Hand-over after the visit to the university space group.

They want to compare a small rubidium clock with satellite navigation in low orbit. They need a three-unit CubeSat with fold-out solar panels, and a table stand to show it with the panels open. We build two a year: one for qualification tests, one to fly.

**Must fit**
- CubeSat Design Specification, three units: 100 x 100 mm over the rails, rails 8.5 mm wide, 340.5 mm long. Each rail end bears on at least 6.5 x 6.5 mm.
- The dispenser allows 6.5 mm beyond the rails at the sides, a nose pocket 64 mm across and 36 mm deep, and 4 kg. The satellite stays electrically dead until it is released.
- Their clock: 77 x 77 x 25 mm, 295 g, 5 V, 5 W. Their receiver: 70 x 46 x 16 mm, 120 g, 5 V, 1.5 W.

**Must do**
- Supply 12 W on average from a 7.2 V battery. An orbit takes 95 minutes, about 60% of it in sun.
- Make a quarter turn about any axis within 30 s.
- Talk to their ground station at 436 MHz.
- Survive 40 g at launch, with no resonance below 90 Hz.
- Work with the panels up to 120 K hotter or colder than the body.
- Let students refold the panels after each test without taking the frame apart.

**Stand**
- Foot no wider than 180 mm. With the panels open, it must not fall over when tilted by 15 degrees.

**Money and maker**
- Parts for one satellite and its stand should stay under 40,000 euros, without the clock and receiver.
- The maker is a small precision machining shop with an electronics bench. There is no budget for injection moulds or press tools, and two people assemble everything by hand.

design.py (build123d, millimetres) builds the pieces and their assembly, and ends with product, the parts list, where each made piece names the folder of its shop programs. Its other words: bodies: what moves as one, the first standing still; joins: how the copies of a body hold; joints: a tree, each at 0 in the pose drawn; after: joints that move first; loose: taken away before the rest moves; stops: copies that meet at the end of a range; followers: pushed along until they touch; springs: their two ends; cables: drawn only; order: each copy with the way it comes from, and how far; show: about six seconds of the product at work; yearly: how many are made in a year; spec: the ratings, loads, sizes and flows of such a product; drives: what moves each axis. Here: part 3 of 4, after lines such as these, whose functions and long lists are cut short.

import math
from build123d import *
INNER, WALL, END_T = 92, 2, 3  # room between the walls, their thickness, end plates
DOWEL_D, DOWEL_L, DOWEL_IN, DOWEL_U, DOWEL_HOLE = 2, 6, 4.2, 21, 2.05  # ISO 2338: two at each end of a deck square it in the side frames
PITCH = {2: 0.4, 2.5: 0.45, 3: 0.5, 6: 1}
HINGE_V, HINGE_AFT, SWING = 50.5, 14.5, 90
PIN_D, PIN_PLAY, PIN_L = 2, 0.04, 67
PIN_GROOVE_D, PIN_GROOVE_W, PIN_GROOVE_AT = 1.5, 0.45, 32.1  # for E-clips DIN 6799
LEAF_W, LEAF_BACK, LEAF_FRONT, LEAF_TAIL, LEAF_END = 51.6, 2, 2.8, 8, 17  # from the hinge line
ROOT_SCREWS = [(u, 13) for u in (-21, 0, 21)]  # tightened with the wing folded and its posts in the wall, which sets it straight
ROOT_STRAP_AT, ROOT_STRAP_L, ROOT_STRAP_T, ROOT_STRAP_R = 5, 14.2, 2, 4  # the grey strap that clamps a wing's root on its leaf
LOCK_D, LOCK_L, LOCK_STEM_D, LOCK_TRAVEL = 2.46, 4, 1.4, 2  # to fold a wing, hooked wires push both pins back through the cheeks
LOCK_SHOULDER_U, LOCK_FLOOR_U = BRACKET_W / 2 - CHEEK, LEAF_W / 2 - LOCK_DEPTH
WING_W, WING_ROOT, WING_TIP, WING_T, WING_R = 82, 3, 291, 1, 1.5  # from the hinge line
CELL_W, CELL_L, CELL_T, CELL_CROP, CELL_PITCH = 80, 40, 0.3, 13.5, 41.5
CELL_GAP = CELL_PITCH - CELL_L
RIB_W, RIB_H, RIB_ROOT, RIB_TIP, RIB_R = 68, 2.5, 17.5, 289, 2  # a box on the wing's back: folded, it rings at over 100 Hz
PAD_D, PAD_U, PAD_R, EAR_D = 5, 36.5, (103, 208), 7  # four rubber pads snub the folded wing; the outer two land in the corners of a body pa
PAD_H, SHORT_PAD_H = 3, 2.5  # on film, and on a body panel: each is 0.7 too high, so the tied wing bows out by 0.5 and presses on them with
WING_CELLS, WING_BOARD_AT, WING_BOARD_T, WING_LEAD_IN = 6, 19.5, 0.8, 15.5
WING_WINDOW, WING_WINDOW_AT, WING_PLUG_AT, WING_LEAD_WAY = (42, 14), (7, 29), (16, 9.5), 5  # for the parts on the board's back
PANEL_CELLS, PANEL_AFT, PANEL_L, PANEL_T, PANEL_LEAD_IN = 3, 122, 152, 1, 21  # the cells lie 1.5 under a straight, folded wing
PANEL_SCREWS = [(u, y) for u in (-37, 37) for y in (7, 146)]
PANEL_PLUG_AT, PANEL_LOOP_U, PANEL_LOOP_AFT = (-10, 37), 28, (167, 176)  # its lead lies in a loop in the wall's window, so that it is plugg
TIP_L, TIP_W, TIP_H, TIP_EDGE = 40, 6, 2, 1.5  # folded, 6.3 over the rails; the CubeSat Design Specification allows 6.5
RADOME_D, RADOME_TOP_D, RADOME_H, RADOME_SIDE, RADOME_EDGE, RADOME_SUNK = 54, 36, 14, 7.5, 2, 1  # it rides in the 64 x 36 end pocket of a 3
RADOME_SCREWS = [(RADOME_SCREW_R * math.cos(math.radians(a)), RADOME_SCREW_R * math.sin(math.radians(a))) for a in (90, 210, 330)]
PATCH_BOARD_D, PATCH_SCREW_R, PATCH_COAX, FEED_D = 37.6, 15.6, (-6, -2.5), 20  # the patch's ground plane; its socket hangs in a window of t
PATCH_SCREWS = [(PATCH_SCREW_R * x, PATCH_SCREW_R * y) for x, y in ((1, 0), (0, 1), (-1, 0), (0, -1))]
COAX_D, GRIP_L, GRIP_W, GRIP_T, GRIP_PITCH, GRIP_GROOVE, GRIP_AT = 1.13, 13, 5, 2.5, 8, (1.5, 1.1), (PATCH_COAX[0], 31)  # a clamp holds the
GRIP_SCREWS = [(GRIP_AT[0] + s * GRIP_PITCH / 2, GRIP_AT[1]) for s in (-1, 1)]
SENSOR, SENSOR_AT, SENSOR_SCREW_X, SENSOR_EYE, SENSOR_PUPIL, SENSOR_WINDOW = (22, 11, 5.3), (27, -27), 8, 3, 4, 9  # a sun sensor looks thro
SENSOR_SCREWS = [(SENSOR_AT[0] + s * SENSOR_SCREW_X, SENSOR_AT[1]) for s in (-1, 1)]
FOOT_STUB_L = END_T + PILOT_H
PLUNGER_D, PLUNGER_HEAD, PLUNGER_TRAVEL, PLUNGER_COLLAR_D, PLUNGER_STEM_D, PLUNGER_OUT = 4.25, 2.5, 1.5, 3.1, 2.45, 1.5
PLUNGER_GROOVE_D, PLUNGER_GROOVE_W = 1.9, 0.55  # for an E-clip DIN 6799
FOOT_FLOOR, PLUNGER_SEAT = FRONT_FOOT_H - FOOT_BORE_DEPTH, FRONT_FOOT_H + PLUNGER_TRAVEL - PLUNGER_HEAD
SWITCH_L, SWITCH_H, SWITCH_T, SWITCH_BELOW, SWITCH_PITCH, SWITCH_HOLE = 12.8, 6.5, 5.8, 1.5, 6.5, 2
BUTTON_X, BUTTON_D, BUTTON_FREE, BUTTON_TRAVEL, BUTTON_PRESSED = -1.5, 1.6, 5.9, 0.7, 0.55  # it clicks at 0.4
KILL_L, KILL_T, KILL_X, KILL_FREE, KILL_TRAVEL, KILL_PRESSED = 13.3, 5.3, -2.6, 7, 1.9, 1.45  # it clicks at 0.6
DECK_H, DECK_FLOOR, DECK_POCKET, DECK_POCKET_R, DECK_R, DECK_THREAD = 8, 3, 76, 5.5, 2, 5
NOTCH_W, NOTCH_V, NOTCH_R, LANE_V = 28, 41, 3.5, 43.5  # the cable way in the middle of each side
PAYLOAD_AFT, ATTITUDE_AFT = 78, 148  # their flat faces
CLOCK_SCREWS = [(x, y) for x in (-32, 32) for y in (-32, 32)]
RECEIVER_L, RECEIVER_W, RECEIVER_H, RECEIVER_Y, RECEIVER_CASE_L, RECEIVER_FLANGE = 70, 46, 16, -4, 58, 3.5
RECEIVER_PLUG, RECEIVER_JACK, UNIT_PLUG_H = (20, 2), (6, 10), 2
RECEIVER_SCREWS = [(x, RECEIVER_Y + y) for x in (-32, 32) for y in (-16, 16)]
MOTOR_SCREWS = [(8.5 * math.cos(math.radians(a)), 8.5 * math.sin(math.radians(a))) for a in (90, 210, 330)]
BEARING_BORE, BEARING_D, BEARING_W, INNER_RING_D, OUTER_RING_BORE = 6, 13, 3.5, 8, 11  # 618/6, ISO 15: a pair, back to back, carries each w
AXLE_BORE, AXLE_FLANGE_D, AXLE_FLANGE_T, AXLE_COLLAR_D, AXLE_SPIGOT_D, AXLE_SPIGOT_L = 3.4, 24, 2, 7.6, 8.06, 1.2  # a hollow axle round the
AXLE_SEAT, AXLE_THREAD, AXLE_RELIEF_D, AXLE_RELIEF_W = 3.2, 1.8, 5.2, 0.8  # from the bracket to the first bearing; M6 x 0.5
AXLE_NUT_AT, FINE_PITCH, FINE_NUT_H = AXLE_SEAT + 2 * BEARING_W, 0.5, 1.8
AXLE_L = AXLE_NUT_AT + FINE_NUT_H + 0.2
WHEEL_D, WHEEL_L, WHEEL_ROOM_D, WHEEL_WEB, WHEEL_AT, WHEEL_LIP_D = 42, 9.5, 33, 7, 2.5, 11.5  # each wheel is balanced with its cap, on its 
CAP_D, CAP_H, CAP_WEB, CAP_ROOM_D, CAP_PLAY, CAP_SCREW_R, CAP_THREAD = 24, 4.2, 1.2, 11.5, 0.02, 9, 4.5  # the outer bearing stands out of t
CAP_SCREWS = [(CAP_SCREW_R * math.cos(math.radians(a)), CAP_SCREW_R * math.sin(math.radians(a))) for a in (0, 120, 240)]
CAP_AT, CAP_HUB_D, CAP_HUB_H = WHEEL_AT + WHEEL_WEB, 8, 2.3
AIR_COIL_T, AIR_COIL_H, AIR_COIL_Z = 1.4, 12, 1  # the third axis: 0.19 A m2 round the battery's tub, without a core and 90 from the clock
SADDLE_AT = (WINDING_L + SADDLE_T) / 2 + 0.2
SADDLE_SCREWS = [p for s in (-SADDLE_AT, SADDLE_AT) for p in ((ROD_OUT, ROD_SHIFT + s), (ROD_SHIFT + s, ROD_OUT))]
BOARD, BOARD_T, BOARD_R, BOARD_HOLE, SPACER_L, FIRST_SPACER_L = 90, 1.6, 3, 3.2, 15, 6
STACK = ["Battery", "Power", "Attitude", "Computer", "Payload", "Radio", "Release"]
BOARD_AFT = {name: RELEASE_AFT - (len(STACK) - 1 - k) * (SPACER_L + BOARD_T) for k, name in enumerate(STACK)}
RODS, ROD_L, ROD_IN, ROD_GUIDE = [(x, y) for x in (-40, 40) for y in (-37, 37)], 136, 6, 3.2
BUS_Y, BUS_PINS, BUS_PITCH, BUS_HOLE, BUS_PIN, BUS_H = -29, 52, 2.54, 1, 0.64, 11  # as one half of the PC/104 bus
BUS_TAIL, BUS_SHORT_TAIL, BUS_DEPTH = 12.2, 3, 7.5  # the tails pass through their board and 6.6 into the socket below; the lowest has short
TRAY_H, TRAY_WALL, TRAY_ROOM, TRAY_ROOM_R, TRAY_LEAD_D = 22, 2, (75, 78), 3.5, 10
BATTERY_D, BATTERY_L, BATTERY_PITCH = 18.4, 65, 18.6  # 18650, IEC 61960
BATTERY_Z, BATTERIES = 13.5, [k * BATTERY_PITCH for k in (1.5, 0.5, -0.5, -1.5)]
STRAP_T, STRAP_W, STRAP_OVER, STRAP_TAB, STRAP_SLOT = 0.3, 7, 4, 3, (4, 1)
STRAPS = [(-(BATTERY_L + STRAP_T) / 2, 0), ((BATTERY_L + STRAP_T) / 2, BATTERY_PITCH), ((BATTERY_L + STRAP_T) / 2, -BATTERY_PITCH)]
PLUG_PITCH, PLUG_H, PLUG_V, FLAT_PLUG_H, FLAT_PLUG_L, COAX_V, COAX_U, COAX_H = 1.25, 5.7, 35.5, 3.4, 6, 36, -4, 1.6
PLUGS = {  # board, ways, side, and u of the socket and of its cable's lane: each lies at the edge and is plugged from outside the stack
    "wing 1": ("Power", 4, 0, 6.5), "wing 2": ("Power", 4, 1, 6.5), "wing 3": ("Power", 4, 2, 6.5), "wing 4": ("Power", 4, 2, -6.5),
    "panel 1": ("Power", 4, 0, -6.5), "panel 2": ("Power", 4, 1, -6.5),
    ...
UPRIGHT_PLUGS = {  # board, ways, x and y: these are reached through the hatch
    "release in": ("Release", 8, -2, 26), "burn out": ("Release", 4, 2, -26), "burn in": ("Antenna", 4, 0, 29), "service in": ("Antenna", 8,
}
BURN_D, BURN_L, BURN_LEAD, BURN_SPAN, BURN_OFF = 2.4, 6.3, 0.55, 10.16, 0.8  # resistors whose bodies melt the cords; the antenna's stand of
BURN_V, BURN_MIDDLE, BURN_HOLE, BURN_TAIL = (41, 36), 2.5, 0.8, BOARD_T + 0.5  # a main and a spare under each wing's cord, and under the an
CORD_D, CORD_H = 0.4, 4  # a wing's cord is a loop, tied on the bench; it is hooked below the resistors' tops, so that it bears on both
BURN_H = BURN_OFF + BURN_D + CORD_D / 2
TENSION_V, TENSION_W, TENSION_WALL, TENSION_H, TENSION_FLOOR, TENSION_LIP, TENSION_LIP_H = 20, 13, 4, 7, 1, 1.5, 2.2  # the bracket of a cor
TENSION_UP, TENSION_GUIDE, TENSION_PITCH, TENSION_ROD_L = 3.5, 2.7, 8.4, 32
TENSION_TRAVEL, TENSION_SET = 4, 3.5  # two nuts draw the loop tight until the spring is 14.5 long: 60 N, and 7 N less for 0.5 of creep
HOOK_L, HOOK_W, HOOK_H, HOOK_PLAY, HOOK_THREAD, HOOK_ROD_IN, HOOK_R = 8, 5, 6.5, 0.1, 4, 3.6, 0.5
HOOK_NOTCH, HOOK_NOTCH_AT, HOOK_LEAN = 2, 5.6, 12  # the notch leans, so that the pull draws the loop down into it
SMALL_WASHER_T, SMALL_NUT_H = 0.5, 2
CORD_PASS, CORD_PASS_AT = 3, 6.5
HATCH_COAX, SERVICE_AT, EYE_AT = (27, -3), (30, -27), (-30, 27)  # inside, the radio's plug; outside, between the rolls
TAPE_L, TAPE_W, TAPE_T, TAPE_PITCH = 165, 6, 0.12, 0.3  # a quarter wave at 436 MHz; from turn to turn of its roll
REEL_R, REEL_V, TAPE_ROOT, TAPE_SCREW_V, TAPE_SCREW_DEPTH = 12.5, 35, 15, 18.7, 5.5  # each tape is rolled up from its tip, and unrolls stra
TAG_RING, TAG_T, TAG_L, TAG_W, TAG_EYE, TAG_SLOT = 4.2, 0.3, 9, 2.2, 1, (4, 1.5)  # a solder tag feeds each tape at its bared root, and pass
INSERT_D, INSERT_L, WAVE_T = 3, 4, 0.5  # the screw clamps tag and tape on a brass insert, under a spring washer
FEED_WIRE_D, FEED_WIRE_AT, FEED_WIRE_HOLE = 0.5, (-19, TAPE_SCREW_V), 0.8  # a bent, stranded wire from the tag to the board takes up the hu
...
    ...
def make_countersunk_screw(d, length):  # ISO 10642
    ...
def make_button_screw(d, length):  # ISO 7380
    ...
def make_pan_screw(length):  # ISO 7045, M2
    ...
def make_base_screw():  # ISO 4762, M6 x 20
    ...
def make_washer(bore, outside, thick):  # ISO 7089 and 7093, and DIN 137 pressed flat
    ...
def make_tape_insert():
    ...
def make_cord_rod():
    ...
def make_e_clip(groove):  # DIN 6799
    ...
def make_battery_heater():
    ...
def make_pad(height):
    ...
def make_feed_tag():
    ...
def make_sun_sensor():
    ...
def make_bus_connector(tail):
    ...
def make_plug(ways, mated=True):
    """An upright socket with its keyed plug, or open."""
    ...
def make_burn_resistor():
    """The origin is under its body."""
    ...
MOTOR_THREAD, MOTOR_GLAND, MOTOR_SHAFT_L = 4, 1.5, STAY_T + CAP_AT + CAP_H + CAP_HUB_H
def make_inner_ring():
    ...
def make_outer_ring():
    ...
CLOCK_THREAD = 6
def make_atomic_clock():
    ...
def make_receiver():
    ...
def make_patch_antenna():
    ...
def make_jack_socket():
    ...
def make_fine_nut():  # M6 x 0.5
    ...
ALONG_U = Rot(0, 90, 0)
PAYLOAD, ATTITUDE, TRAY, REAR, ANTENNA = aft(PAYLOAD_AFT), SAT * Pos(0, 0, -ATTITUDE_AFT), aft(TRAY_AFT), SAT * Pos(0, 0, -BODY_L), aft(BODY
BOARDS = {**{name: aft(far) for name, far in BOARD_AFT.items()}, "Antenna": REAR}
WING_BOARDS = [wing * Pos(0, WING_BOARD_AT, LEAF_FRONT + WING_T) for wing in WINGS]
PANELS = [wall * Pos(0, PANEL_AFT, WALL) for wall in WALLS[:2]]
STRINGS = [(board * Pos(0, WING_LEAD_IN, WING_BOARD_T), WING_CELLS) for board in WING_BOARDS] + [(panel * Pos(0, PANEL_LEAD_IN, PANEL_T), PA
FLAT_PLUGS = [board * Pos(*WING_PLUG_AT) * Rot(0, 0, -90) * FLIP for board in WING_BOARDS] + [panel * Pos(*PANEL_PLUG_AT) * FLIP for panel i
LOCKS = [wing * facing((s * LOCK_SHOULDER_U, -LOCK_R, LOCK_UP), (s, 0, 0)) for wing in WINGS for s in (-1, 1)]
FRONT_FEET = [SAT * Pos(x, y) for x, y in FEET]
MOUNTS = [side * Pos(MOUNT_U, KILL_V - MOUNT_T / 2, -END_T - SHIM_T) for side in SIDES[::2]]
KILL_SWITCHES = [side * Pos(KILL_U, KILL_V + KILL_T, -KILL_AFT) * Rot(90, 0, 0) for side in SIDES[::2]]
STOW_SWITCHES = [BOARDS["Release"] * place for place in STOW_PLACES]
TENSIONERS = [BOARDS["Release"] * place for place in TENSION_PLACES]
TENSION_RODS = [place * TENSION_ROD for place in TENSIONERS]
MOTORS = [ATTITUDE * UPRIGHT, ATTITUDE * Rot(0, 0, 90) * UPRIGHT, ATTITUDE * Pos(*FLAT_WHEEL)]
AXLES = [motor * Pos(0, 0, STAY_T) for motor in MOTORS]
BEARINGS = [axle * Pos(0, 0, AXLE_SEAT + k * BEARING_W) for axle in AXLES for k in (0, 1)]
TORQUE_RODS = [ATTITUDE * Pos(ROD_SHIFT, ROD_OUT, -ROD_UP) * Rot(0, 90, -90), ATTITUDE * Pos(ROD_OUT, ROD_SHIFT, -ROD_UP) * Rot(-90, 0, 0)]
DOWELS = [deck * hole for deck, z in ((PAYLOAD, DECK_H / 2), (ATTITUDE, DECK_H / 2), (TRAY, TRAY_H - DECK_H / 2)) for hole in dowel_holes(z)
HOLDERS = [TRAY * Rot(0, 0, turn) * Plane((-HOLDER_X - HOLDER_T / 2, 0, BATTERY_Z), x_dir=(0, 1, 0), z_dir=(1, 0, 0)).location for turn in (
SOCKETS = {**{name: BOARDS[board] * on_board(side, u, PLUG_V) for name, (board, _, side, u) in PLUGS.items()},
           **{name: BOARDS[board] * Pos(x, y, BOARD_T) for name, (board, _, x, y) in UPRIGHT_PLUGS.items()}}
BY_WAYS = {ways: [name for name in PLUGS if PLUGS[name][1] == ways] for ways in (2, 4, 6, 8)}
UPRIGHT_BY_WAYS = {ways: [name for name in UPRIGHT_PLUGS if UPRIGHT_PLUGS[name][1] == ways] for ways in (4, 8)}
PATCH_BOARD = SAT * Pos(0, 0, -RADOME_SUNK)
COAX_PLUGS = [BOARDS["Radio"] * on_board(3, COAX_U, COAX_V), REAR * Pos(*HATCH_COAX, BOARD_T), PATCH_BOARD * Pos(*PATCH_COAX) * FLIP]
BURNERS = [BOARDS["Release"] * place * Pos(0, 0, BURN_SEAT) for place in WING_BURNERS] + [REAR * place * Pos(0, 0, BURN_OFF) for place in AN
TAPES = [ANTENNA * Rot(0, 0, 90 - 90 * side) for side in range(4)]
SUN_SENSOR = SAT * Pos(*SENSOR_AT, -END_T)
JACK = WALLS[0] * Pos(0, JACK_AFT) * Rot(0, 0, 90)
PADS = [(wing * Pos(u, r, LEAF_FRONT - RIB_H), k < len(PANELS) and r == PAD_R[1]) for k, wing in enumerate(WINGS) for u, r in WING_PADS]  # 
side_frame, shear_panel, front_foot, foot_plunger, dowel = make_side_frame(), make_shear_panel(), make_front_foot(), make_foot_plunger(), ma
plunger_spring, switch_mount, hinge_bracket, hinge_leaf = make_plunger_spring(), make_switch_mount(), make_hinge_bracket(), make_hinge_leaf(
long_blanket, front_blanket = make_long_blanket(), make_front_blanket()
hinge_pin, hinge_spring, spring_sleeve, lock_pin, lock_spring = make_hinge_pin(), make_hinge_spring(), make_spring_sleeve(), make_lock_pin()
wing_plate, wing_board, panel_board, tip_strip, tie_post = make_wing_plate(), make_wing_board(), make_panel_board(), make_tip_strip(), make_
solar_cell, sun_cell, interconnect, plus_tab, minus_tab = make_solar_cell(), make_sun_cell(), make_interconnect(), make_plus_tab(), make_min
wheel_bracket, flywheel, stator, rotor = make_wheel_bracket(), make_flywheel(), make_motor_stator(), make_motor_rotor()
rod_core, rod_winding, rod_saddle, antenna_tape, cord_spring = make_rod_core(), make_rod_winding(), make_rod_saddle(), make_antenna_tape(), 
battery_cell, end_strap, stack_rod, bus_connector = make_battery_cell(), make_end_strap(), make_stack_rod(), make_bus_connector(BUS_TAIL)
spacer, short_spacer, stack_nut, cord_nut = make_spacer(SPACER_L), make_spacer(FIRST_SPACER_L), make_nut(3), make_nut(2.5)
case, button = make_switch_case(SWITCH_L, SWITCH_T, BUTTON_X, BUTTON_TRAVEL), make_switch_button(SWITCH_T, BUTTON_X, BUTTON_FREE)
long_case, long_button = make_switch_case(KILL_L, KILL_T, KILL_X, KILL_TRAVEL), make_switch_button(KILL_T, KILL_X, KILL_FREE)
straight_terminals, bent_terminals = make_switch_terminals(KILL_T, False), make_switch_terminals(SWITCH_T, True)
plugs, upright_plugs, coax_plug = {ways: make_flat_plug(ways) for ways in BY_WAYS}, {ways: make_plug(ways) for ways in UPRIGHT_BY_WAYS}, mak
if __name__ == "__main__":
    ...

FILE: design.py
    pin_clip, plunger_clip, wing_pad, cell_holder, feed_tag = make_e_clip(PIN_GROOVE_D), make_e_clip(PLUNGER_GROOVE_D), make_pad(PAD_H), make_cell_holder(), make_feed_tag()
    wall_screw, long_screw, small_screw = make_countersunk_screw(2.5, 6), make_countersunk_screw(2.5, 8), make_countersunk_screw(2, 6)
    unit_screw, hub_screw, large_screw, motor_screw = make_button_screw(2.5, 6), make_button_screw(2.5, 8), make_button_screw(3, 8), make_countersunk_screw(2, 8)
    pan_screw, tape_screw, sensor_screw, switch_screw = make_pan_screw(4), make_pan_screw(5), make_pan_screw(8), make_pan_screw(10)
    switch_shim, burn_resistor, root_strap, short_pad = make_switch_shim(), make_burn_resistor(), make_root_strap(), make_pad(SHORT_PAD_H)
    wheel_axle, wheel_cap, inner_ring, outer_ring, fine_nut = make_wheel_axle(), make_wheel_cap(), make_inner_ring(), make_outer_ring(), make_fine_nut()
    cord_bracket, cord_hook, cord_rod, cord_washer = make_cord_bracket(), make_cord_hook(), make_cord_rod(), make_washer(2.7, 6, SMALL_WASHER_T)
    tape_insert, tape_washer, burn_saddle = make_tape_insert(), make_washer(2.2, 5, WAVE_T), make_burn_saddle()

    assembly = Compound(children=[
        Location((0, 0, 0)) * make_stand_base(),  # Stand base-1
        Location((0, 0, TUBE_Z)) * make_stand_tube(),  # Stand tube-1
        Location((0, 0, TUBE_Z)) * make_tube_plug(),  # Tube plug-1
        Location((0, 0, BASE_POCKET_DEPTH - WASHER_T)) * make_washer(6.4, 18, WASHER_T),  # Base washer-1
        Location((0, 0, BASE_POCKET_DEPTH - WASHER_T)) * FLIP * make_base_screw(),  # Base screw-1
        Location((0, 0, RAIL_HEIGHT)) * make_stand_head(),  # Stand head-1
        CRADLE * make_stand_cradle(),  # Stand cradle-1
        *[CRADLE * hole * large_screw for hole in CRADLE_HOLES],  # Cradle screw
        *[wall * side_frame for wall in WALLS[::2]],  # Side frame
        *[wall * shear_panel for wall in WALLS[1::2]],  # Shear panel
        *[wall * hole * wall_screw for wall in WALLS for hole in on_top(WALL_SCREWS, WALL)],  # Wall screw
        *[hole * Pos(0, 0, -DOWEL_IN) * dowel for hole in DOWELS],  # Deck dowel
        SAT * make_front_plate(),  # Front plate-1
        *[SAT * hole * long_screw for hole in on_top(PLATE_SCREWS, 0)],  # Front plate screw
        *[foot * turn * front_foot for foot, turn in zip(FRONT_FEET, FOOT_TURNS)],  # Front foot
        *[foot * foot_plunger for foot in FRONT_FEET],  # Foot plunger
        *[foot * Pos(0, 0, FOOT_FLOOR) * plunger_spring for foot in FRONT_FEET],  # Plunger spring
        *[foot * Pos(0, 0, -FOOT_STUB_L) * FLIP * plunger_clip for foot in FRONT_FEET],  # Plunger clip
        *[mount * switch_shim for mount in MOUNTS],  # Switch shim
        *[mount * switch_mount for mount in MOUNTS],  # Switch mount
        *[SAT * hole * small_screw for hole in on_top(PLATE_MOUNT_SCREWS, 0)],  # Mount screw
        *[switch * long_case for switch in KILL_SWITCHES],  # Separation switch
        *[switch * long_button for switch in KILL_SWITCHES],  # Separation switch button
        *[switch * straight_terminals for switch in KILL_SWITCHES],  # Separation switch terminals
        *[switch * Pos(s * SWITCH_PITCH / 2, 0, 0) * FLIP * switch_screw for switch in KILL_SWITCHES for s in (-1, 1)],  # Switch screw
        PATCH_BOARD * make_patch_board(),  # Patch board-1
        *[PATCH_BOARD * hole * pan_screw for hole in on_top(PATCH_SCREWS, BOARD_T)],  # Patch screw
        PATCH_BOARD * Pos(0, 0, BOARD_T) * make_patch_antenna(),  # Patch antenna-1
        SAT * Pos(*GRIP_AT, -END_T) * make_coax_clamp(),  # Coax clamp-1
        *[SAT * hole * tape_screw for hole in from_below(GRIP_SCREWS, -END_T - GRIP_T)],  # Clamp screw
        SAT * Pos(0, 0, -RADOME_SUNK) * make_radome(),  # Radome-1
        *[SAT * hole * small_screw for hole in from_below(RADOME_SCREWS, -END_T)],  # Radome screw
        SUN_SENSOR * make_sun_sensor(),  # Sun sensor-1
        *[SAT * hole * sensor_screw for hole in from_below(SENSOR_SCREWS, -END_T - SENSOR[2])],  # Sensor screw
        SAT * make_nose_blanket(),  # Nose blanket-1
        *[wall * Pos(0, 0, WALL) * front_blanket for wall in WALLS[:2]],  # Front blanket
        WALLS[0] * Pos(0, 0, WALL) * make_port_blanket(),  # Port blanket-1
        WALLS[1] * Pos(0, 0, WALL) * make_rear_blanket(),  # Rear blanket-1
        *[wall * Pos(0, 0, WALL) * long_blanket for wall in WALLS[2:]],  # Long blanket
        *[wall * hinge_bracket for wall in WALLS],  # Hinge bracket
        *[wing * hinge_leaf for wing in WINGS],  # Hinge leaf
        *[wing * ALONG_U * hinge_pin for wing in WINGS],  # Hinge pin
        *[wing * Rot(0, 90 * s, 90 * s) * Pos(0, 0, PIN_GROOVE_AT) * pin_clip for wing in WINGS for s in (-1, 1)],  # Pin clip
        *[wing * hinge_spring for wing in WINGS],  # Hinge spring
        *[wing * ALONG_U * spring_sleeve for wing in WINGS],  # Spring sleeve
        *[lock * lock_pin for lock in LOCKS],  # Lock pin
        *[lock * Pos(0, 0, LOCK_FLOOR_U - LOCK_SHOULDER_U) * lock_spring for lock in LOCKS],  # Lock spring
        *[wing * Pos(0, 0, LEAF_FRONT) * wing_plate for wing in WINGS],  # Wing plate
        *[wing * Pos(0, 0, LEAF_FRONT + WING_T) * root_strap for wing in WINGS],  # Root strap
        *[wing * hole * long_screw for wing in WINGS for hole in on_top(ROOT_SCREWS, LEAF_FRONT + WING_T + ROOT_STRAP_T)],  # Root screw
        *[wing * Pos(0, WING_TIP - TIP_W / 2, LEAF_FRONT + WING_T) * tip_strip for wing in WINGS],  # Tip strip
        *[wing * hole * tie_post for wing in WINGS for hole in on_top(WING_POSTS, LEAF_FRONT - RIB_H)],  # Tie post
        *[ear * wing_pad for ear, on_panel in PADS if not on_panel],  # Wing pad
        *[ear * short_pad for ear, on_panel in PADS if on_panel],  # Short pad
        *[board * wing_board for board in WING_BOARDS],  # Wing board
        *[panel * panel_board for panel in PANELS],  # Panel board
        *[panel * hole * pan_screw for panel in PANELS for hole in on_top(PANEL_SCREWS, PANEL_T)],  # Panel screw
        *[string * Pos(0, CELL_GAP / 2 + k * CELL_PITCH) * solar_cell for string, cells in STRINGS for k in range(cells)],  # Solar cell
        *[string * Pos(0, k * CELL_PITCH) * interconnect for string, cells in STRINGS for k in range(1, cells)],  # Interconnect
        *[string * plus_tab for string, _ in STRINGS],  # Plus tab
        *[string * Pos(0, cells * CELL_PITCH) * minus_tab for string, cells in STRINGS],  # Minus tab
        *[string * Pos(0, -CELL_GAP / 2 - 0.25) * sun_cell for string, _ in STRINGS],  # Sun cell
        *[plug * plugs[4] for plug in FLAT_PLUGS],  # Panel plug
        PAYLOAD * make_payload_deck(),  # Payload deck-1
        SAT * Pos(0, 0, -PAYLOAD_AFT) * make_atomic_clock(),  # Atomic clock-1
        *[PAYLOAD * hole * large_screw for hole in on_top(CLOCK_SCREWS, DECK_FLOOR)],  # Clock screw
        PAYLOAD * Pos(0, 0, DECK_FLOOR) * make_receiver(),  # Navigation receiver-1
        *[PAYLOAD * hole * unit_screw for hole in on_top(RECEIVER_SCREWS, DECK_FLOOR + RECEIVER_FLANGE)],  # Receiver screw
        ATTITUDE * make_attitude_deck(),  # Attitude deck-1
        *[motor * wheel_bracket for motor in MOTORS[:2]],  # Wheel bracket
        *[motor * hole * unit_screw for motor in MOTORS[:2] for hole in STAY_HOLES],  # Bracket screw
        *[motor * stator for motor in MOTORS],  # Motor stator
        *[motor * rotor for motor in MOTORS],  # Motor rotor
        *[axle * wheel_axle for axle in AXLES],  # Wheel axle
        *[axle * hole * motor_screw for axle in AXLES for hole in on_top(MOTOR_SCREWS, AXLE_FLANGE_T)],  # Motor screw
        *[bearing * inner_ring for bearing in BEARINGS],  # Wheel bearing inner ring
        *[bearing * outer_ring for bearing in BEARINGS],  # Wheel bearing outer ring
        *[axle * Pos(0, 0, AXLE_NUT_AT) * fine_nut for axle in AXLES],  # Axle nut
        *[axle * Pos(0, 0, WHEEL_AT) * flywheel for axle in AXLES],  # Flywheel
        *[axle * Pos(0, 0, CAP_AT) * wheel_cap for axle in AXLES],  # Wheel cap
        *[axle * hole * motor_screw for axle in AXLES for hole in on_top(CAP_SCREWS, CAP_AT + CAP_H)],  # Cap screw
        *[rod * rod_core for rod in TORQUE_RODS],  # Rod core
        *[rod * rod_winding for rod in TORQUE_RODS],  # Rod winding
        *[rod * Pos(0, 0, s * SADDLE_AT) * rod_saddle for rod in TORQUE_RODS for s in (-1, 1)],  # Rod saddle
        *[ATTITUDE * hole * long_screw for hole in on_top(SADDLE_SCREWS, DECK_FLOOR)],  # Saddle screw
        TRAY * make_battery_tray(),  # Battery tray-1
        TRAY * Pos(0, 0, AIR_COIL_Z) * make_torque_coil(),  # Torque coil-1
        TRAY * Pos(0, 0, BATTERY_Z) * make_battery_heater(),  # Battery heater-1
        *[TRAY * Pos(0, y, BATTERY_Z) * Rot(0, math.copysign(90, y), 0) * Pos(0, 0, -BATTERY_L / 2) * battery_cell for y in BATTERIES],  # Battery cell
        TRAY * Pos(*STRAPS[0], BATTERY_Z) * Rot(0, 90, 90) * Pos(0, 0, -STRAP_T / 2) * make_middle_strap(),  # Middle strap-1
        *[TRAY * Pos(*at, BATTERY_Z) * Rot(0, 90, 90) * Pos(0, 0, -STRAP_T / 2) * end_strap for at in STRAPS[1:]],  # End strap
        *[holder * cell_holder for holder in HOLDERS],  # Cell holder
        *[holder * hole * hub_screw for holder in HOLDERS for hole in HOLDER_HOLES],  # Holder screw
        *[TRAY * hole * stack_rod for hole in on_top(RODS, TRAY_H - ROD_IN + ROD_L)],  # Stack rod
        *[TRAY * hole * short_spacer for hole in on_top(RODS, TRAY_H)],  # Short spacer
        *[BOARDS[name] * hole * spacer for name in STACK[:-1] for hole in on_top(RODS, BOARD_T)],  # Spacer
        *[BOARDS["Release"] * hole * stack_nut for hole in on_top(RODS, BOARD_T)],  # Stack nut
        BOARDS["Battery"] * make_battery_board(),  # Battery board-1
        BOARDS["Power"] * make_power_board(),  # Power board-1
        BOARDS["Attitude"] * make_attitude_board(),  # Attitude board-1
        BOARDS["Computer"] * make_computer_board(),  # Computer board-1
        BOARDS["Payload"] * make_payload_board(),  # Payload board-1
        BOARDS["Radio"] * make_radio_board(),  # Radio board-1
        BOARDS["Release"] * make_release_board(),  # Release board-1
        BOARDS["Battery"] * Pos(0, BUS_Y, BOARD_T) * make_bus_connector(BUS_SHORT_TAIL),  # Bus socket-1
        *[BOARDS[name] * Pos(0, BUS_Y, BOARD_T) * bus_connector for name in STACK[1:-1]],  # Bus connector
        *[SOCKETS[name] * plugs[2] for name in BY_WAYS[2]],  # Two-way plug
        *[SOCKETS[name] * plugs[4] for name in BY_WAYS[4]],  # Four-way plug
        *[SOCKETS[name] * plugs[6] for name in BY_WAYS[6]],  # Six-way plug
        *[SOCKETS[name] * plugs[8] for name in BY_WAYS[8]],  # Eight-way plug
        *[SOCKETS[name] * upright_plugs[4] for name in UPRIGHT_BY_WAYS[4]],  # Upright four-way plug
        *[SOCKETS[name] * upright_plugs[8] for name in UPRIGHT_BY_WAYS[8]],  # Upright eight-way plug
        *[plug * coax_plug for plug in COAX_PLUGS],  # Coax plug
        *[switch * case for switch in STOW_SWITCHES],  # Wing switch
        *[switch * button for switch in STOW_SWITCHES],  # Wing switch button
        *[switch * bent_terminals for switch in STOW_SWITCHES],  # Wing switch terminals
        *[BOARDS["Release"] * place * burn_saddle for place in BURN_SADDLE_PLACES],  # Burn saddle
        *[place * burn_resistor for place in BURNERS],  # Burn resistor
        *[place * cord_bracket for place in TENSIONERS],  # Cord bracket
        *[BOARDS["Release"] * hole * tape_screw for hole in from_below(TENSION_SCREWS)],  # Cord bracket screw
        *[place * Pos(-HOOK_W / 2, 0) * Rot(0, 90, 90) * cord_hook for place in TENSIONERS],  # Cord hook
        *[rod * Pos(0, 0, TENSION_ROD_L - HOOK_ROD_IN) * cord_rod for rod in TENSION_RODS],  # Cord rod
        *[rod * Pos(0, 0, TENSION_WALL) * cord_spring for rod in TENSION_RODS],  # Cord spring
        *[rod * Pos(0, 0, TENSION_SEAT) * cord_washer for rod in TENSION_RODS],  # Cord washer
        *[rod * Pos(0, 0, TENSION_SEAT + SMALL_WASHER_T + k * SMALL_NUT_H) * cord_nut for rod in TENSION_RODS for k in (0, 1)],  # Cord nut
        REAR * make_rear_plate(),  # Rear plate-1
        REAR * make_antenna_board(),  # Antenna board-1
        *[REAR * hole * tape_screw for hole in from_below(HATCH_SCREWS)],  # Hatch screw
        REAR * Pos(*SERVICE_AT) * FLIP * make_plug(8, mated=False),  # Service socket-1
        ANTENNA * make_antenna_deck(),  # Antenna deck-1
        *[REAR * hole * hub_screw for hole in on_top(HATCH_HUB_SCREWS, BOARD_T)],  # Antenna screw
        *[tape * antenna_tape for tape in TAPES],  # Antenna tape
        *[tape * TAG * feed_tag for tape in TAPES],  # Feed tag
        *[tape * TAPE_HOLE * tape_insert for tape in TAPES],  # Tape insert
        *[tape * TAG * Pos(0, 0, TAG_T) * tape_washer for tape in TAPES],  # Tape washer
        *[tape * TAG * Pos(0, 0, TAG_T + WAVE_T) * tape_screw for tape in TAPES],  # Tape screw
        JACK * make_jack_socket(),  # Pull pin socket-1
        JACK * Pos(0, 0, WALL) * fine_nut,  # Socket nut-1
        JACK * Pos(0, 0, JACK_NECK_L) * make_pull_pin(),  # Pull pin-1
    ])


# ---- The product

def point(place, *at):
    return [round(v, 3) for v in (place * Pos(*(at or (0, 0, 0)))).position]


def way(place, *along):
    return [round(v, 6) for v in (place * Pos(*along)).position - place.position]


def copies(name, first, last=None):
    return [f"{name}-{k}" for k in range(first, (last or first) + 1)]


def batch(name, size, k):
    """The copies of the k-th unit, counted from 0, where each unit has size of them."""
    return copies(name, size * k + 1, size * (k + 1))


def made(name, material, finish, **more):
    return {name: {"folder": name.lower().replace(" ", "_"), "material": material, "finish": finish, **more}}


def bought(name, what, finish, material, grams, **more):
    return {name: {"bought": what, "finish": finish, "material": material, "grams": grams, **more}}


def standard(what, *names):
    return {name: {"bought": what, "finish": "stainless steel", "material": "stainless steel A2"} for name in names}


def thread(d, start, end, male=False, pitch=None):
    return {"male": male, "d": d, "pitch": pitch or PITCH[d], "from": list(start), "to": list(end)}


def put(names, place=None, along=None, travel=20, **more):
    names = [names] if isinstance(names, str) else names
    return {"put": names, **({"from": way(place, *along), "travel": travel} if along else {}), **more}


def group(name, *steps):
    return {"group": name, "steps": list(steps)}

def lead(d, finish, *route):
    """A cable along straight runs between points, with bends of over three diameters; a point is the frame's unless it comes with a body."""
    bodies = [p[0] if isinstance(p[0], str) else "frame" for p in route]
    points = [Vector(p[1] if isinstance(p[0], str) else p) for p in route]
    runs = [(b - a).normalized() for a, b in zip(points, points[1:])]
    through = [(bodies[0], points[0], runs[0])]
    for body, corner, before, after in zip(bodies[1:], points[1:], runs, runs[1:]):
        back = max(3.3 * d * math.tan(math.radians(before.get_angle(after)) / 2), 0.4)
        through += [(body, corner - before * back, before), (body, corner + after * back, after)]
    through.append((bodies[-1], points[-1], runs[-1]))
    return {"d": d, "finish": finish, "through": [[body, [round(v, 2) for v in at], [round(v, 4) for v in run]] for body, at, run in through]}


def pair(finish, place, route, starts=((), ())):
    """Two wires, each from its own start, and then side by side at the plug's pitch, apart along the place's x."""
    return [lead(0.6, finish, *start, *[[a + b for a, b in zip(p, way(place, s, 0, 0))] for p in route]) for s, start in zip((-PLUG_PITCH / 2, PLUG_PITCH / 2), starts)]


def to_plug(name, far):
    """Into a cable's lane at far aft, along it, and over a board's edge into its plug."""
    board, _, side, u = PLUGS[name]
    return [point(SIDES[side], u, LANE_V, -far), point(SIDES[side], u, LANE_V, -BOARD_AFT[board] - BOARD_T - FLAT_PLUG_H / 2), point(SOCKETS[name], 0, FLAT_PLUG_L / 2, FLAT_PLUG_H / 2)]


def to_upright(name, far):
    """Over an upright plug at far aft, and into it."""
    x, y, _ = (SAT.inverse() * SOCKETS[name]).position
    return [point(SAT, x, y, -far), point(SOCKETS[name], 0, 0, PLUG_H)]


ALU, STRONG_ALU, STAINLESS, SPRING_WIRE, ACETAL = "aluminium 6061-T6", "aluminium 7075-T6", "stainless steel 303", "stainless steel 304", "acetal (POM)"
AMBER, BRIGHT, CELL_BLACK = "#b9690a plastic", "aluminium", "#0d0c12 plastic"
FOOT_SWITCH = "sealed long-stroke microswitch 13.3 x 6.5 x 5.3, stroke 1.9, 2 A 12 V, solder"
WING_SWITCH = "subminiature microswitch 12.8 x 6.5 x 5.8, 1 A 125 V, right-angle PCB"
MOTOR = "flat brushless motor 26 x 12, 5 V 2 W, 2 mN m, 6200 rpm, with ball bearings, Hall sensors as encoder and speed controller"
JACK_SOCKET = "audio jack socket 3.5 mm, mono, switched, panel"
WHEEL_BEARING = "ball bearing 618/6, 6 x 13 x 3.5, stainless, 440 N static, vacuum oil, matched back to back with a light preload"
PLUG_PIECE = {2: "Two-way plug", 4: "Four-way plug", 6: "Six-way plug", 8: "Eight-way plug"}
UPRIGHT_PIECE = {4: "Upright four-way plug", 8: "Upright eight-way plug"}
PLUG_COPY = {name: f"{pieces[ways]}-{k + 1}" for pieces, plugs in ((PLUG_PIECE, BY_WAYS), (UPRIGHT_PIECE, UPRIGHT_BY_WAYS)) for ways, names in plugs.items() for k, name in enumerate(names)}
PLUG_BOARD = {name: plug[0] for name, plug in {**PLUGS, **UPRIGHT_PLUGS}.items()}
BUS_COPY = dict(zip(STACK, ["Bus socket-1", *copies("Bus connector", 1, len(STACK) - 2)]))
BURN_COPIES = {"Release": copies("Burn resistor", 1, len(WING_BURNERS)), "Antenna": copies("Burn resistor", len(WING_BURNERS) + 1, len(BURNERS))}
WALL_COPY = ["Side frame-1", "Shear panel-1", "Side frame-2", "Shear panel-2"]
SHORT_BLANKETS = [["Front blanket-1", "Port blanket-1"], ["Front blanket-2", "Rear blanket-1"]]
CELL_BOARDS = copies("Wing board", 1, 4) + copies("Panel board", 1, 2)
WHEELS, WING_LEAD_U, LOOP_AFT = ["wheel X", "wheel Y", "wheel Z"], 36, (307.5, 311)  # the levels of the leads under the hatch
OUT, IN, AFTWARD, FORWARD = (0, 1, 0), (0, -1, 0), (0, 0, -1), (0, 0, 1)


def cells_of(k):
    """The solar cells on the k-th wing or body panel, and the foils before, between and after them."""
    before, count = sum(cells for _, cells in STRINGS[:k]), STRINGS[k][1]
    return copies("Solar cell", before + 1, before + count), [f"Plus tab-{k + 1}", *copies("Interconnect", before - k + 1, before - k + count - 1), f"Minus tab-{k + 1}"]


def locks_of(k):
    return [f"lock {k + 1}a", f"lock {k + 1}b"]


def pads_of(k):
    before, upto = (sum(on_panel for _, on_panel in PADS[:len(WING_PADS) * n]) for n in (k, k + 1))
    return [f"Wing pad-{n + 1}" for n in range(len(WING_PADS) * k - before, len(WING_PADS) * (k + 1) - upto)] + [f"Short pad-{n + 1}" for n in range(before, upto)]


def rings_of(k):
    """Inner and outer ring of each of the k-th wheel's bearings."""
    return list(zip(batch("Wheel bearing inner ring", 2, k), batch("Wheel bearing outer ring", 2, k)))


def lay_cells(k):
    string, (cells, links) = STRINGS[k][0], cells_of(k)
    shingles = [part for pair in zip(cells, links[1:]) for part in pair]
    return [put(f"Panel plug-{k + 1}", string, AFTWARD), *[put(part, string, FORWARD, 3) for part in (f"Sun cell-{k + 1}", links[0], *shingles)]]


def build_wing(k):
    wing, n = WINGS[k], k + 1
    sides = list(zip((-1, 1), batch("Lock spring", 2, k), batch("Lock pin", 2, k), batch("Pin clip", 2, k)))
    return [
        group(f"cell string {n}", put(f"Wing board-{n}"), *lay_cells(k)),
        group(f"wing {n}", put(f"Hinge leaf-{n}"),
              *[put(part, wing, (s, 0, 0)) for s, spring, pin, _ in sides for part in (spring, pin)],
              group(f"spring {n}", put(f"Spring sleeve-{n}"), put(f"Hinge spring-{n}", wing, (1, 0, 0), 30)), put(f"@spring {n}", wing * COIL_ARM_ROOT, AFTWARD),
              put(f"Hinge bracket-{n}", wing, AFTWARD, 30, aside={pin: way(wing, -s * LOCK_TRAVEL, 0, 0) for s, _, pin, _ in sides}),  # its ledge winds the spring's free leg
              put(f"Hinge pin-{n}", wing, (1, 0, 0), PIN_L + 5),
              put([clip for *_, clip in sides], wing, IN, 6),
              put(f"Wing plate-{n}", wing, FORWARD), put(f"Root strap-{n}", wing, FORWARD), put(batch("Root screw", 3, k), wing, FORWARD),
              put(batch("Tie post", 2, k) + pads_of(k), wing, AFTWARD), put(f"Tip strip-{n}", wing, FORWARD), put(f"@cell string {n}", wing, FORWARD))]


def build_wheel(k, *first):
    motor, n = MOTORS[k], k + 1
    return [*first, put([f"Motor stator-{n}", f"Motor rotor-{n}"], motor, AFTWARD), put(f"Wheel axle-{n}", motor, FORWARD), put(batch("Motor screw", 3, k), motor, FORWARD),
            group(f"flywheel {n}", put(f"Flywheel-{n}"), *[put(list(rings), motor, FORWARD) for rings in rings_of(k)]), put(f"@flywheel {n}", motor, FORWARD),
            put(f"Axle nut-{n}", motor, FORWARD), put(f"Wheel cap-{n}", motor, FORWARD), put(batch("Cap screw", 3, k), motor, FORWARD)]


def build_tensioner(k):
    rod, n = TENSION_RODS[k], k + 1
    return [group(f"tensioner {n}", put(f"Cord bracket-{n}"), put(f"Cord hook-{n}", TENSIONERS[k], FORWARD),
                  *[put(part, rod, FORWARD, TENSION_ROD_L + 2) for part in (f"Cord rod-{n}", f"Cord spring-{n}", f"Cord washer-{n}", *batch("Cord nut", 2, k))]),
            put(f"@tensioner {n}", TENSIONERS[k], FORWARD), put(batch("Cord bracket screw", 2, k), TENSIONERS[k], AFTWARD)]


def plugs_on(board):
    return [PLUG_COPY[name] for name in PLUG_BOARD if PLUG_BOARD[name] == board]


def build_board(name):
    place, k = BOARDS[name], STACK.index(name)
    steps = [put(plugs_on(name) + ([BUS_COPY[name]] if name in BUS_COPY else []) + (["Coax plug-1"] if name == "Radio" else []), place, FORWARD)]
    if name == "Release":
        steps += [put([f"{part}-{n}" for part in ("Wing switch", "Wing switch button", "Wing switch terminals")], place, FORWARD) for n in range(1, 5)]
        steps += [put(copies("Burn saddle", 1, 4), place, FORWARD), put(BURN_COPIES[name], place, FORWARD), *[step for side in range(4) for step in build_tensioner(side)]]
    return [group(f"{name.lower()} card", put(f"{name} board-1"), *steps), put(f"@{name.lower()} card", place, FORWARD, ROD_L),
            put(batch("Spacer", 4, k) if name != "Release" else copies("Stack nut", 1, 4), place, FORWARD, ROD_L)]


def press_dowels(k):
    """Into the k-th deck, counted from the nose."""
    return [put(batch("Deck dowel", 2, 2 * k + end), DOWELS[4 * k + 2 * end], FORWARD, 8) for end in (0, 1)]


def wall_screws(side, hinge=False):
    names = batch("Wall screw", len(WALL_SCREWS), side)
    return put(names[-2:] if hinge else names[:-2], SIDES[side], OUT)


def wing_lead(k):
    wing, side, body, plug = WINGS[k], SIDES[k], f"wing {k + 1}", FLAT_PLUGS[k]
    under, level = LEAF_FRONT + WING_T - FLAT_PLUG_H / 2 - 0.2, 41 if k < 3 else 46
    return lead(1.2, "white plastic", (body, point(plug, 0, FLAT_PLUG_L / 2, FLAT_PLUG_H / 2)), (body, point(wing, WING_LEAD_U, WING_BOARD_AT + WING_PLUG_AT[1], under)),
                (body, point(wing, WING_LEAD_U, 9, under)), point(side, WING_LEAD_U, 42.5, -17.5), point(side, WING_LEAD_U, 42.5, -level), *to_plug(body, level))


def panel_lead(k):
    plug, v = FLAT_PLUGS[4 + k], INNER / 2 + WALL - FLAT_PLUG_H / 2
    loop = [(PANEL_PLUG_AT[0], PANEL_LOOP_AFT[0]), *[(PANEL_LOOP_U, far) for far in PANEL_LOOP_AFT]]
    return lead(1.2, "white plastic", point(plug, 0, FLAT_PLUG_L / 2, FLAT_PLUG_H / 2), *[point(SIDES[k], u, v, -far) for u, far in loop], *to_plug(f"panel {k + 1}", PANEL_LOOP_AFT[1]))


def patch_lead():
    """Out of the front plate's window, along its back through the clamp, and aft to the receiver."""
    x, under, jack = PATCH_COAX[0], -END_T - COAX_D / 2, DECK_FLOOR + RECEIVER_JACK[1]
    return lead(COAX_D, "grey plastic", *[point(COAX_PLUGS[2], 0, y, COAX_H) for y in (3, 4.5)], *[point(SAT, x, y, z) for y, z in ((6.5, under), (37.8, under), (37.8, -39), (LANE_V, -50))],
                point(PAYLOAD, RECEIVER_JACK[0], LANE_V, jack), point(PAYLOAD, RECEIVER_JACK[0], RECEIVER_Y + RECEIVER_W / 2 + 3 * UNIT_PLUG_H, jack))


def feed_wire(tape):
    (x, y), eye = FEED_WIRE_AT, HUB_H / 2 - TAG_L + TAG_W / 2
    return lead(FEED_WIRE_D, "white plastic", point(tape, -REEL_R - TAPE_T - TAG_T, y, eye), point(tape, x, y, eye), point(tape, x, y, -BOARD_T))


def wing_cord(k):
    """What is left on its hook of a wing's Dyneema loop, once it is burnt through."""
    half, burnt = HOOK_W / 2 + CORD_D, BURN_V[1] - BURN_D / 2 - TENSION_V - TENSION_TRAVEL
    return lead(CORD_D, "white plastic", *[(f"tensioner {k + 1}", point(TENSIONERS[k], x, y, CORD_H)) for x, y in ((-half, burnt), (-half, HOOK_NOTCH_AT), (half, HOOK_NOTCH_AT), (half, burnt))])


def antenna_cord(k):
    """A Dyneema loop round a rolled tape, through the antenna board, and over both of its burn resistors."""
    tape, high, across = TAPES[k], HUB_H / 2 - 1, (k - 1.5) * 0.6
    ends = [[point(REAR, across, s * y, z) for y, z in ((0.3, BOARD_T + BURN_H), (BURN_MIDDLE + 0.9, BOARD_T + BURN_H), (CORD_PASS_AT - 0.3, BOARD_T + 0.3), (CORD_PASS_AT - 0.3, -high))] for s in (1, -1)]
    ways = [[point(tape * Rot(0, 0, angle), r, 0, high) for r in (HUB_BORE / 2 - 0.5, HUB_CORNER - 1)] for angle in (135, 45)]
    roll = [point(tape * Pos(0, REEL_V) * Rot(0, 0, angle), REEL_R + 0.9, 0, high) for angle in range(195, -30, -30)]
    return lead(CORD_D, "white plastic", *ends[0], *ways[0], point(tape, -REEL_R - 3.2, TAPE_SCREW_V, high), *roll, *ways[1][::-1], *ends[1][::-1])


product = {
    "name": "3U CubeSat nanosatellite with four deployable solar wings, on its stand",
    "yearly": 2,
    "pieces": {
        **made("Side frame", ALU, "#34342f anodised aluminium"), **made("Shear panel", ALU, BRIGHT), **made("Front plate", ALU, "#34342f anodised aluminium"), **made("Rear plate", ALU, "#5a5330 anodised aluminium"),
        **made("Payload deck", ALU, BRIGHT), **made("Attitude deck", ALU, BRIGHT), **made("Battery tray", ALU, "#9a9890 anodised aluminium", threads=[thread(3, (x, y, TRAY_H), (x, y, TRAY_H - DECK_H)) for x, y in RODS]),
        **made("Front foot", ALU, "#c2bfb2 anodised aluminium"), **made("Foot plunger", ACETAL, "black plastic"),
        **made("Plunger spring", SPRING_WIRE, "stainless steel"), **made("Switch mount", ALU, BRIGHT), **made("Switch shim", "stainless steel 304", "stainless steel"), **made("Radome", ACETAL, "white plastic"),
        **made("Patch board", "FR4", "green plastic"), **made("Coax clamp", ACETAL, "black plastic"),
        **made("Nose blanket", "PET", AMBER), **made("Front blanket", "PET", AMBER), **made("Rear blanket", "PET", AMBER), **made("Port blanket", "PET", AMBER), **made("Long blanket", "PET", AMBER),
        **made("Hinge bracket", STRONG_ALU, "#77776f anodised aluminium"), **made("Hinge leaf", STRONG_ALU, "#77776f anodised aluminium"), **made("Hinge pin", "stainless steel 420", "stainless steel"),
        **made("Hinge spring", "stainless spring steel 301", "stainless steel"), **made("Lock pin", "stainless steel 420", "stainless steel"), **made("Lock spring", SPRING_WIRE, "stainless steel"),
        **made("Wing plate", STRONG_ALU, "#9a9890 anodised aluminium"), **made("Wing board", "FR4", "#c4bb4c plastic"), **made("Panel board", "FR4", "#c4bb4c plastic"),
        **made("Root strap", ALU, "#9a9890 anodised aluminium"), **made("Tip strip", "PET", "white plastic"), **made("Tie post", STAINLESS, "stainless steel"),
        **made("Wheel bracket", ALU, BRIGHT), **made("Flywheel", STAINLESS, "stainless steel"), **made("Wheel cap", ALU, "#9a9890 anodised aluminium"),
        **made("Wheel axle", STAINLESS, "stainless steel", threads=[thread(BEARING_BORE, (0, 0, AXLE_L), (0, 0, AXLE_L - AXLE_THREAD), True, FINE_PITCH)]),
        **made("Rod saddle", "PET", "white plastic"), **made("Cell holder", "PET", "white plastic"),
        **made("Rod core", "stainless steel 430", "stainless steel"),
        **made("Middle strap", "steel DC01", "nickel"), **made("End strap", "steel DC01", "nickel"),  # battery strip that comes nickel-plated
        **{key: piece for name in BOARDS for key, piece in made(f"{name} board", "FR4", "green plastic").items()},
        **made("Cord bracket", ALU, "#77776f anodised aluminium"), **made("Cord hook", STRONG_ALU, BRIGHT), **made("Cord spring", SPRING_WIRE, "stainless steel"),
        **made("Antenna deck", ACETAL, "black plastic"), **made("Pull pin", STRONG_ALU, "#b3261e anodised aluminium"),
        **made("Stand base", "mild steel S235", "white paint"), **made("Tube plug", ALU, BRIGHT),
        **made("Stand head", "stainless steel 304", "stainless steel"), **made("Stand cradle", "stainless steel 304", "stainless steel"),
        **made("Burn saddle", "PTFE", "white plastic"),
        **bought("Stand tube", f"carbon fibre tube {TUBE_D} x {TUBE_BORE}, {TUBE_L} long", "#22221e plastic", "carbon fibre", 75),
        **bought("Solar cell", "triple-junction solar cell 80 x 40 with cover glass and bypass diode, 2.4 V 1.23 W", CELL_BLACK, "gallium arsenide", 3.6),
        **{key: piece for name, what, grams in (("Interconnect", "cell to cell", 0.08), ("Plus tab", "plus end", 0.07), ("Minus tab", "minus end", 0.035))
           for key, piece in bought(name, f"etched interconnect for 80 x 40 cells, {what}, silver-plated Kovar foil with strain relief", "#dfe8e4 silver", "nickel alloy, silver-plated", grams).items()},
        **{key: piece for name, high, grams in (("Wing pad", PAD_H, 0.07), ("Short pad", SHORT_PAD_H, 0.06))
           for key, piece in bought(name, f"self-adhesive bumper {PAD_D} x {high}, low-outgassing silicone, 60 Shore A", "grey rubber", "silicone", grams).items()},
        **bought("Sun sensor", "two-axis sun sensor 22 x 11 x 5.3, 3.3 V, I2C, with plug", "gold", "aluminium", 2.2),
        **bought("Feed tag", "solder tag M2, straight", "tin", "brass, tinned", 0.05),
        **bought("Sun cell", "silicon solar cell 54 x 14, 0.5 V 0.1 W", "#14161e plastic", "silicon", 0.6),
        **bought("Antenna tape", f"tape-measure blade {TAPE_W} x {TAPE_T}, cambered and painted, cut to {TAPE_L} and punched", "#d89a14 paint", "spring steel", 0.9, flexible=True),
        **bought("Spring sleeve", "PTFE tubing 2 x 2.8, 27 long", "white plastic", "PTFE", 0.17),
        **bought("Patch antenna", "ceramic GPS patch antenna 25 x 25 x 4, pin feed", "#cdb892 plastic", "ceramic", 10),
        **bought("Atomic clock", "miniature rubidium atomic clock 77 x 77 x 25, 5 V 5 W", "nickel", "aluminium", 295, threads=[thread(3, (x, y, 0), (x, y, CLOCK_THREAD)) for x, y in CLOCK_SCREWS]),
        **bought("Navigation receiver", "spaceborne GPS receiver 70 x 46 x 16, 5 V 1.5 W", "gold", "aluminium", 120),
        **bought("Motor stator", MOTOR, "black plastic", "steel", 17, threads=[thread(2, (x, y, 0), (x, y, -MOTOR_THREAD)) for x, y in MOTOR_SCREWS]),
        **bought("Motor rotor", MOTOR, "steel", "steel", 9),
        **bought("Wheel bearing inner ring", WHEEL_BEARING, "steel", "stainless steel 440C", 0.55), **bought("Wheel bearing outer ring", WHEEL_BEARING, "steel", "stainless steel 440C", 1.35),
        **bought("Rod winding", "enamelled copper wire 0.127, 3900 turns, 5 V 0.2 W", "copper", "copper", 10),
        **bought("Torque coil", "self-bonding enamelled copper wire 0.2, 300 turns, 5 V 0.5 W", "copper", "copper", 27),
        **bought("Battery cell", "lithium-ion cell 18650, 3.6 V 3.4 Ah", "#2f7d5b plastic", "steel, nickel-plated", 47),  # two in series and two in parallel give 49 Wh
        **bought("Battery heater", "polyimide heater mat 52 x 85, 8 V 4 W, with three thermistors, thermostat and thermal fuse", AMBER, "polyimide", 2),
        **bought("Burn resistor", "metal film resistor 0207, 15 ohm, with steel-cored leads", "#5b8fc2 paint", "ceramic", 0.2),
        **bought("Bus connector", f"stack-through connector 2 x 26, 2.54 pitch, 3 A a pin, with tails {BUS_TAIL} long", "black plastic", "PBT", 7.5),
        **bought("Bus socket", "socket 2 x 26, 2.54 pitch, 3 A a pin, with solder tails 3 long", "black plastic", "PBT", 6),
        **{key: piece for pieces, kind in ((PLUG_PIECE, "right-angle"), (UPRIGHT_PIECE, "upright")) for ways, name in pieces.items()
           for key, piece in bought(name, f"PicoBlade {kind} socket and keyed plug, {ways} ways, 1.25 pitch, 1 A", "#e8e0c8 plastic", "PA66", round(0.1 * ways, 1)).items()},
        **bought("Service socket", "PicoBlade upright socket, 8 ways, 1.25 pitch, 1 A", "#e8e0c8 plastic", "PA66", 0.4),
        **bought("Panel plug", "PicoBlade right-angle socket and keyed plug, 4 ways, 1.25 pitch, 1 A", "#e8e0c8 plastic", "PA66", 0.4),
        **bought("Coax plug", "U.FL socket and plug, 50 ohm", "gold", "brass", 0.1),
        **{key: piece for name, what in (("Separation switch", FOOT_SWITCH), ("Wing switch", WING_SWITCH)) for key, piece in {
            **bought(name, what, "black plastic", "pbt", 0.45), **bought(f"{name} button", what, "red plastic", "pbt", 0.01),
            **bought(f"{name} terminals", what, "silver-plated", "brass", 0.07)}.items()},
        **bought("Pull pin socket", JACK_SOCKET, "black plastic", "pa6, glass-filled", 1.2, threads=[thread(JACK_NECK, (0, 0, 0), (0, 0, JACK_NECK_L), True, FINE_PITCH)]),
        **{key: piece for name in ("Socket nut", "Axle nut") for key, piece in bought(name, "panel nut M6 x 0.5, 8 across flats", "nickel", "brass, nickel-plated", 0.4,
                                                                                      threads=[thread(JACK_NECK, (0, 0, 0), (0, 0, FINE_NUT_H), False, FINE_PITCH)]).items()},
        "Tape insert": {"bought": f"INSERT M2x{INSERT_L}", "finish": "brass", "material": "brass"},
        **bought("Base washer", "large washer ISO 7093 M6, 6.4 x 18 x 1.6", "stainless steel", "stainless steel A2", 2.8),
        **bought("Spacer", "aluminium round spacer M3 x 15, plain, outside 6", "plain aluminium", "aluminium", 0.82),
        **bought("Short spacer", "aluminium round spacer M3 x 6, plain, outside 6", "plain aluminium", "aluminium", 0.33),
        **standard("ISO10642 M2.5x6", "Wall screw"), **standard("ISO10642 M2.5x8", "Front plate screw", "Saddle screw", "Root screw"), **standard(f"ISO2338 {DOWEL_D}x{DOWEL_L}", "Deck dowel"),
        **standard("ISO10642 M2x6", "Mount screw", "Radome screw"), **standard("ISO10642 M2x8", "Motor screw", "Cap screw"),
        **standard("ISO7380 M2.5x6", "Receiver screw", "Bracket screw"), **standard("ISO7380 M2.5x8", "Antenna screw", "Holder screw"), **standard("ISO7380 M3x8", "Cradle screw", "Clock screw"),
        **standard("ISO7045 M2x4", "Panel screw", "Patch screw"), **standard("ISO7045 M2x5", "Tape screw", "Cord bracket screw", "Hatch screw", "Clamp screw"),
        **standard("ISO7045 M2x8", "Sensor screw"), **standard("ISO7045 M2x10", "Switch screw"),
        **standard("ISO4762 M6x20", "Base screw"), **standard(f"ROD M3x{ROD_L}", "Stack rod"), **standard(f"ROD M2.5x{TENSION_ROD_L}", "Cord rod"),
        **standard("ISO4032 M3", "Stack nut"), **standard("ISO4032 M2.5", "Cord nut"), **standard("ISO7089 M2.5", "Cord washer"), **standard("DIN137 M2", "Tape washer"),
        **standard(f"DIN6799 {PIN_GROOVE_D}", "Pin clip"), **standard(f"DIN6799 {PLUNGER_GROOVE_D}", "Plunger clip"),
    },
    "bodies": {
        "frame": ["Stand base-1"],
        **{f"wing {k + 1}": [f"{name}-{k + 1}" for name in ("Hinge leaf", "Wing plate", "Root strap", "Wing board", "Tip strip", "Sun cell", "Panel plug")]
           + sum(cells_of(k), []) + batch("Root screw", 3, k) + batch("Tie post", 2, k) + pads_of(k) + batch("Lock spring", 2, k) for k in range(4)},
        **{lock: [pin] for k in range(4) for lock, pin in zip(locks_of(k), batch("Lock pin", 2, k))},
        **{wheel: [f"Motor rotor-{k + 1}", f"Flywheel-{k + 1}", f"Wheel cap-{k + 1}", *batch("Cap screw", 3, k), *batch("Wheel bearing outer ring", 2, k)] for k, wheel in enumerate(WHEELS)},
        **{f"tensioner {k + 1}": [f"Cord hook-{k + 1}", f"Cord rod-{k + 1}", f"Cord washer-{k + 1}", *batch("Cord nut", 2, k)] for k in range(4)},
        **{f"plunger {n}": [f"Foot plunger-{n}", f"Plunger clip-{n}"] for n in range(1, 5)},
        **{f"separation switch {n}": [f"Separation switch button-{n}"] for n in (1, 2)},
        **{f"wing switch {n}": [f"Wing switch button-{n}"] for n in range(1, 5)},
        "pull pin": ["Pull pin-1"],
    },
    "joins": [
        ["Tube plug-1", "Stand tube-1", "glue"], ["Stand head-1", "Stand tube-1", "glue"], ["Stand cradle-1", "Stand head-1", "weld"],
        *[[foot, "Front plate-1", "glue"] for foot in copies("Front foot", 1, 4)],
        *[[dowel, deck, "press"] for k, deck in enumerate(("Payload deck-1", "Attitude deck-1", "Battery tray-1")) for dowel in batch("Deck dowel", 4, k)],
        ["Patch antenna-1", "Patch board-1", "glue"], ["Patch antenna-1", "Patch board-1", "solder"], ["Coax plug-3", "Patch board-1", "solder"],
        *[[f"Panel board-{k + 1}", WALL_COPY[k], "glue"] for k in range(2)],  # between its screws, both long edges are bedded in silicone, which a thread cuts again
        *[[outer, f"Flywheel-{k + 1}", "glue"] for k in range(3) for _, outer in rings_of(k)], *[[f"Motor rotor-{n}", f"Wheel cap-{n}", "glue"] for n in (1, 2, 3)],
        *[[insert, "Antenna deck-1", "press"] for insert in copies("Tape insert", 1, 4)],
        ["Nose blanket-1", "Front plate-1", "glue"],  # all blankets are taped at their edges, and peel off to bare the screws
        *[[blanket, WALL_COPY[k], "glue"] for k in range(2) for blanket in SHORT_BLANKETS[k]],
        *[[f"Long blanket-{k + 1}", WALL_COPY[k + 2], "glue"] for k in range(2)],
        *[[part, f"Wing plate-{k + 1}", "glue"] for k in range(4) for part in [f"Wing board-{k + 1}", f"Tip strip-{k + 1}", *batch("Tie post", 2, k), *pads_of(k)]],
        *[[cell, board, "glue"] for k, board in enumerate(CELL_BOARDS) for cell in cells_of(k)[0]],
        *[[f"{part}-{k + 1}", board, "solder"] for k, board in enumerate(CELL_BOARDS) for part in ("Plus tab", "Minus tab", "Sun cell", "Panel plug")],
        *[[link, cell, "solder"] for cells, links in map(cells_of, range(len(STRINGS))) for k, cell in enumerate(cells) for link in links[k:k + 2]],
        *[[f"Rod winding-{n}", f"Rod core-{n}", "glue"] for n in (1, 2)], ["Torque coil-1", "Battery tray-1", "glue"],
        *[[f"Rod core-{k + 1}", saddle, "glue"] for k in range(2) for saddle in batch("Rod saddle", 2, k)],
        *[[cell, part, "glue"] for cell in copies("Battery cell", 1, 4) for part in ("Battery heater-1", "Cell holder-1", "Cell holder-2")],
        *[[strap_copy, f"Battery cell-{n}", "weld"] for n in range(1, 5) for strap_copy in ("Middle strap-1", f"End strap-{(n + 1) // 2}")],
        *[[strap_copy, "Battery board-1", "solder"] for strap_copy in ("Middle strap-1", "End strap-1", "End strap-2")],
        *[[connector, f"{name} board-1", "solder"] for name, connector in BUS_COPY.items()],
        *[[PLUG_COPY[name], f"{board} board-1", "solder"] for name, board in PLUG_BOARD.items()], ["Coax plug-1", "Radio board-1", "solder"],
        *[[part, "Release board-1", "solder"] for part in copies("Wing switch terminals", 1, 4) + BURN_COPIES["Release"]],
        *[[part, "Antenna board-1", "solder"] for part in ["Coax plug-2", "Service socket-1", *BURN_COPIES["Antenna"]]],
    ],
    "joints": [
        *[{"name": f"wing {k + 1}", "type": "hinge", "on": "frame", "moves": f"wing {k + 1}", "at": point(wing), "axis": way(wing, 1, 0, 0), "range": [-SWING, 0],
           "after": {lock: LOCK_TRAVEL for lock in locks_of(k)}} for k, wing in enumerate(WINGS)],
        *[{"name": lock, "type": "slide", "on": f"wing {k + 1}", "moves": lock, "at": point(place), "axis": way(place, 0, 0, -1), "range": [0, LOCK_TRAVEL]}
          for k in range(4) for lock, place in zip(locks_of(k), LOCKS[2 * k:])],
        *[{"name": wheel, "type": "hinge", "on": "frame", "moves": wheel, "at": point(motor), "axis": way(motor, 0, 0, 1)} for wheel, motor in zip(WHEELS, MOTORS)],
        *[{"name": f"plunger {k + 1}", "type": "slide", "on": "frame", "moves": f"plunger {k + 1}", "at": point(foot), "axis": way(foot, 0, 0, -1), "range": [0, PLUNGER_TRAVEL]}
          for k, foot in enumerate(FRONT_FEET)],
        *[{"name": f"{name} {k + 1}", "type": "slide", "on": "frame", "moves": f"{name} {k + 1}", "at": point(switch, *button), "axis": way(switch, 0, -1, 0), "range": [0, travel]}
          for name, switches, button, travel in (("separation switch", KILL_SWITCHES, (KILL_X, KILL_FREE, KILL_T / 2), KILL_TRAVEL),
                                                 ("wing switch", STOW_SWITCHES, (BUTTON_X, BUTTON_FREE, SWITCH_T / 2), BUTTON_TRAVEL)) for k, switch in enumerate(switches)],
        *[{"name": f"tensioner {k + 1}", "type": "slide", "on": "frame", "moves": f"tensioner {k + 1}", "at": point(rod), "axis": way(rod, 0, 0, -1), "range": [0, TENSION_TRAVEL]}
          for k, rod in enumerate(TENSION_RODS)],
        {"name": "pull pin", "type": "slide", "on": "frame", "moves": "pull pin", "at": point(JACK), "axis": way(JACK, 0, 0, 1), "range": [0, PULL_L + 3], "loose": True},
    ],
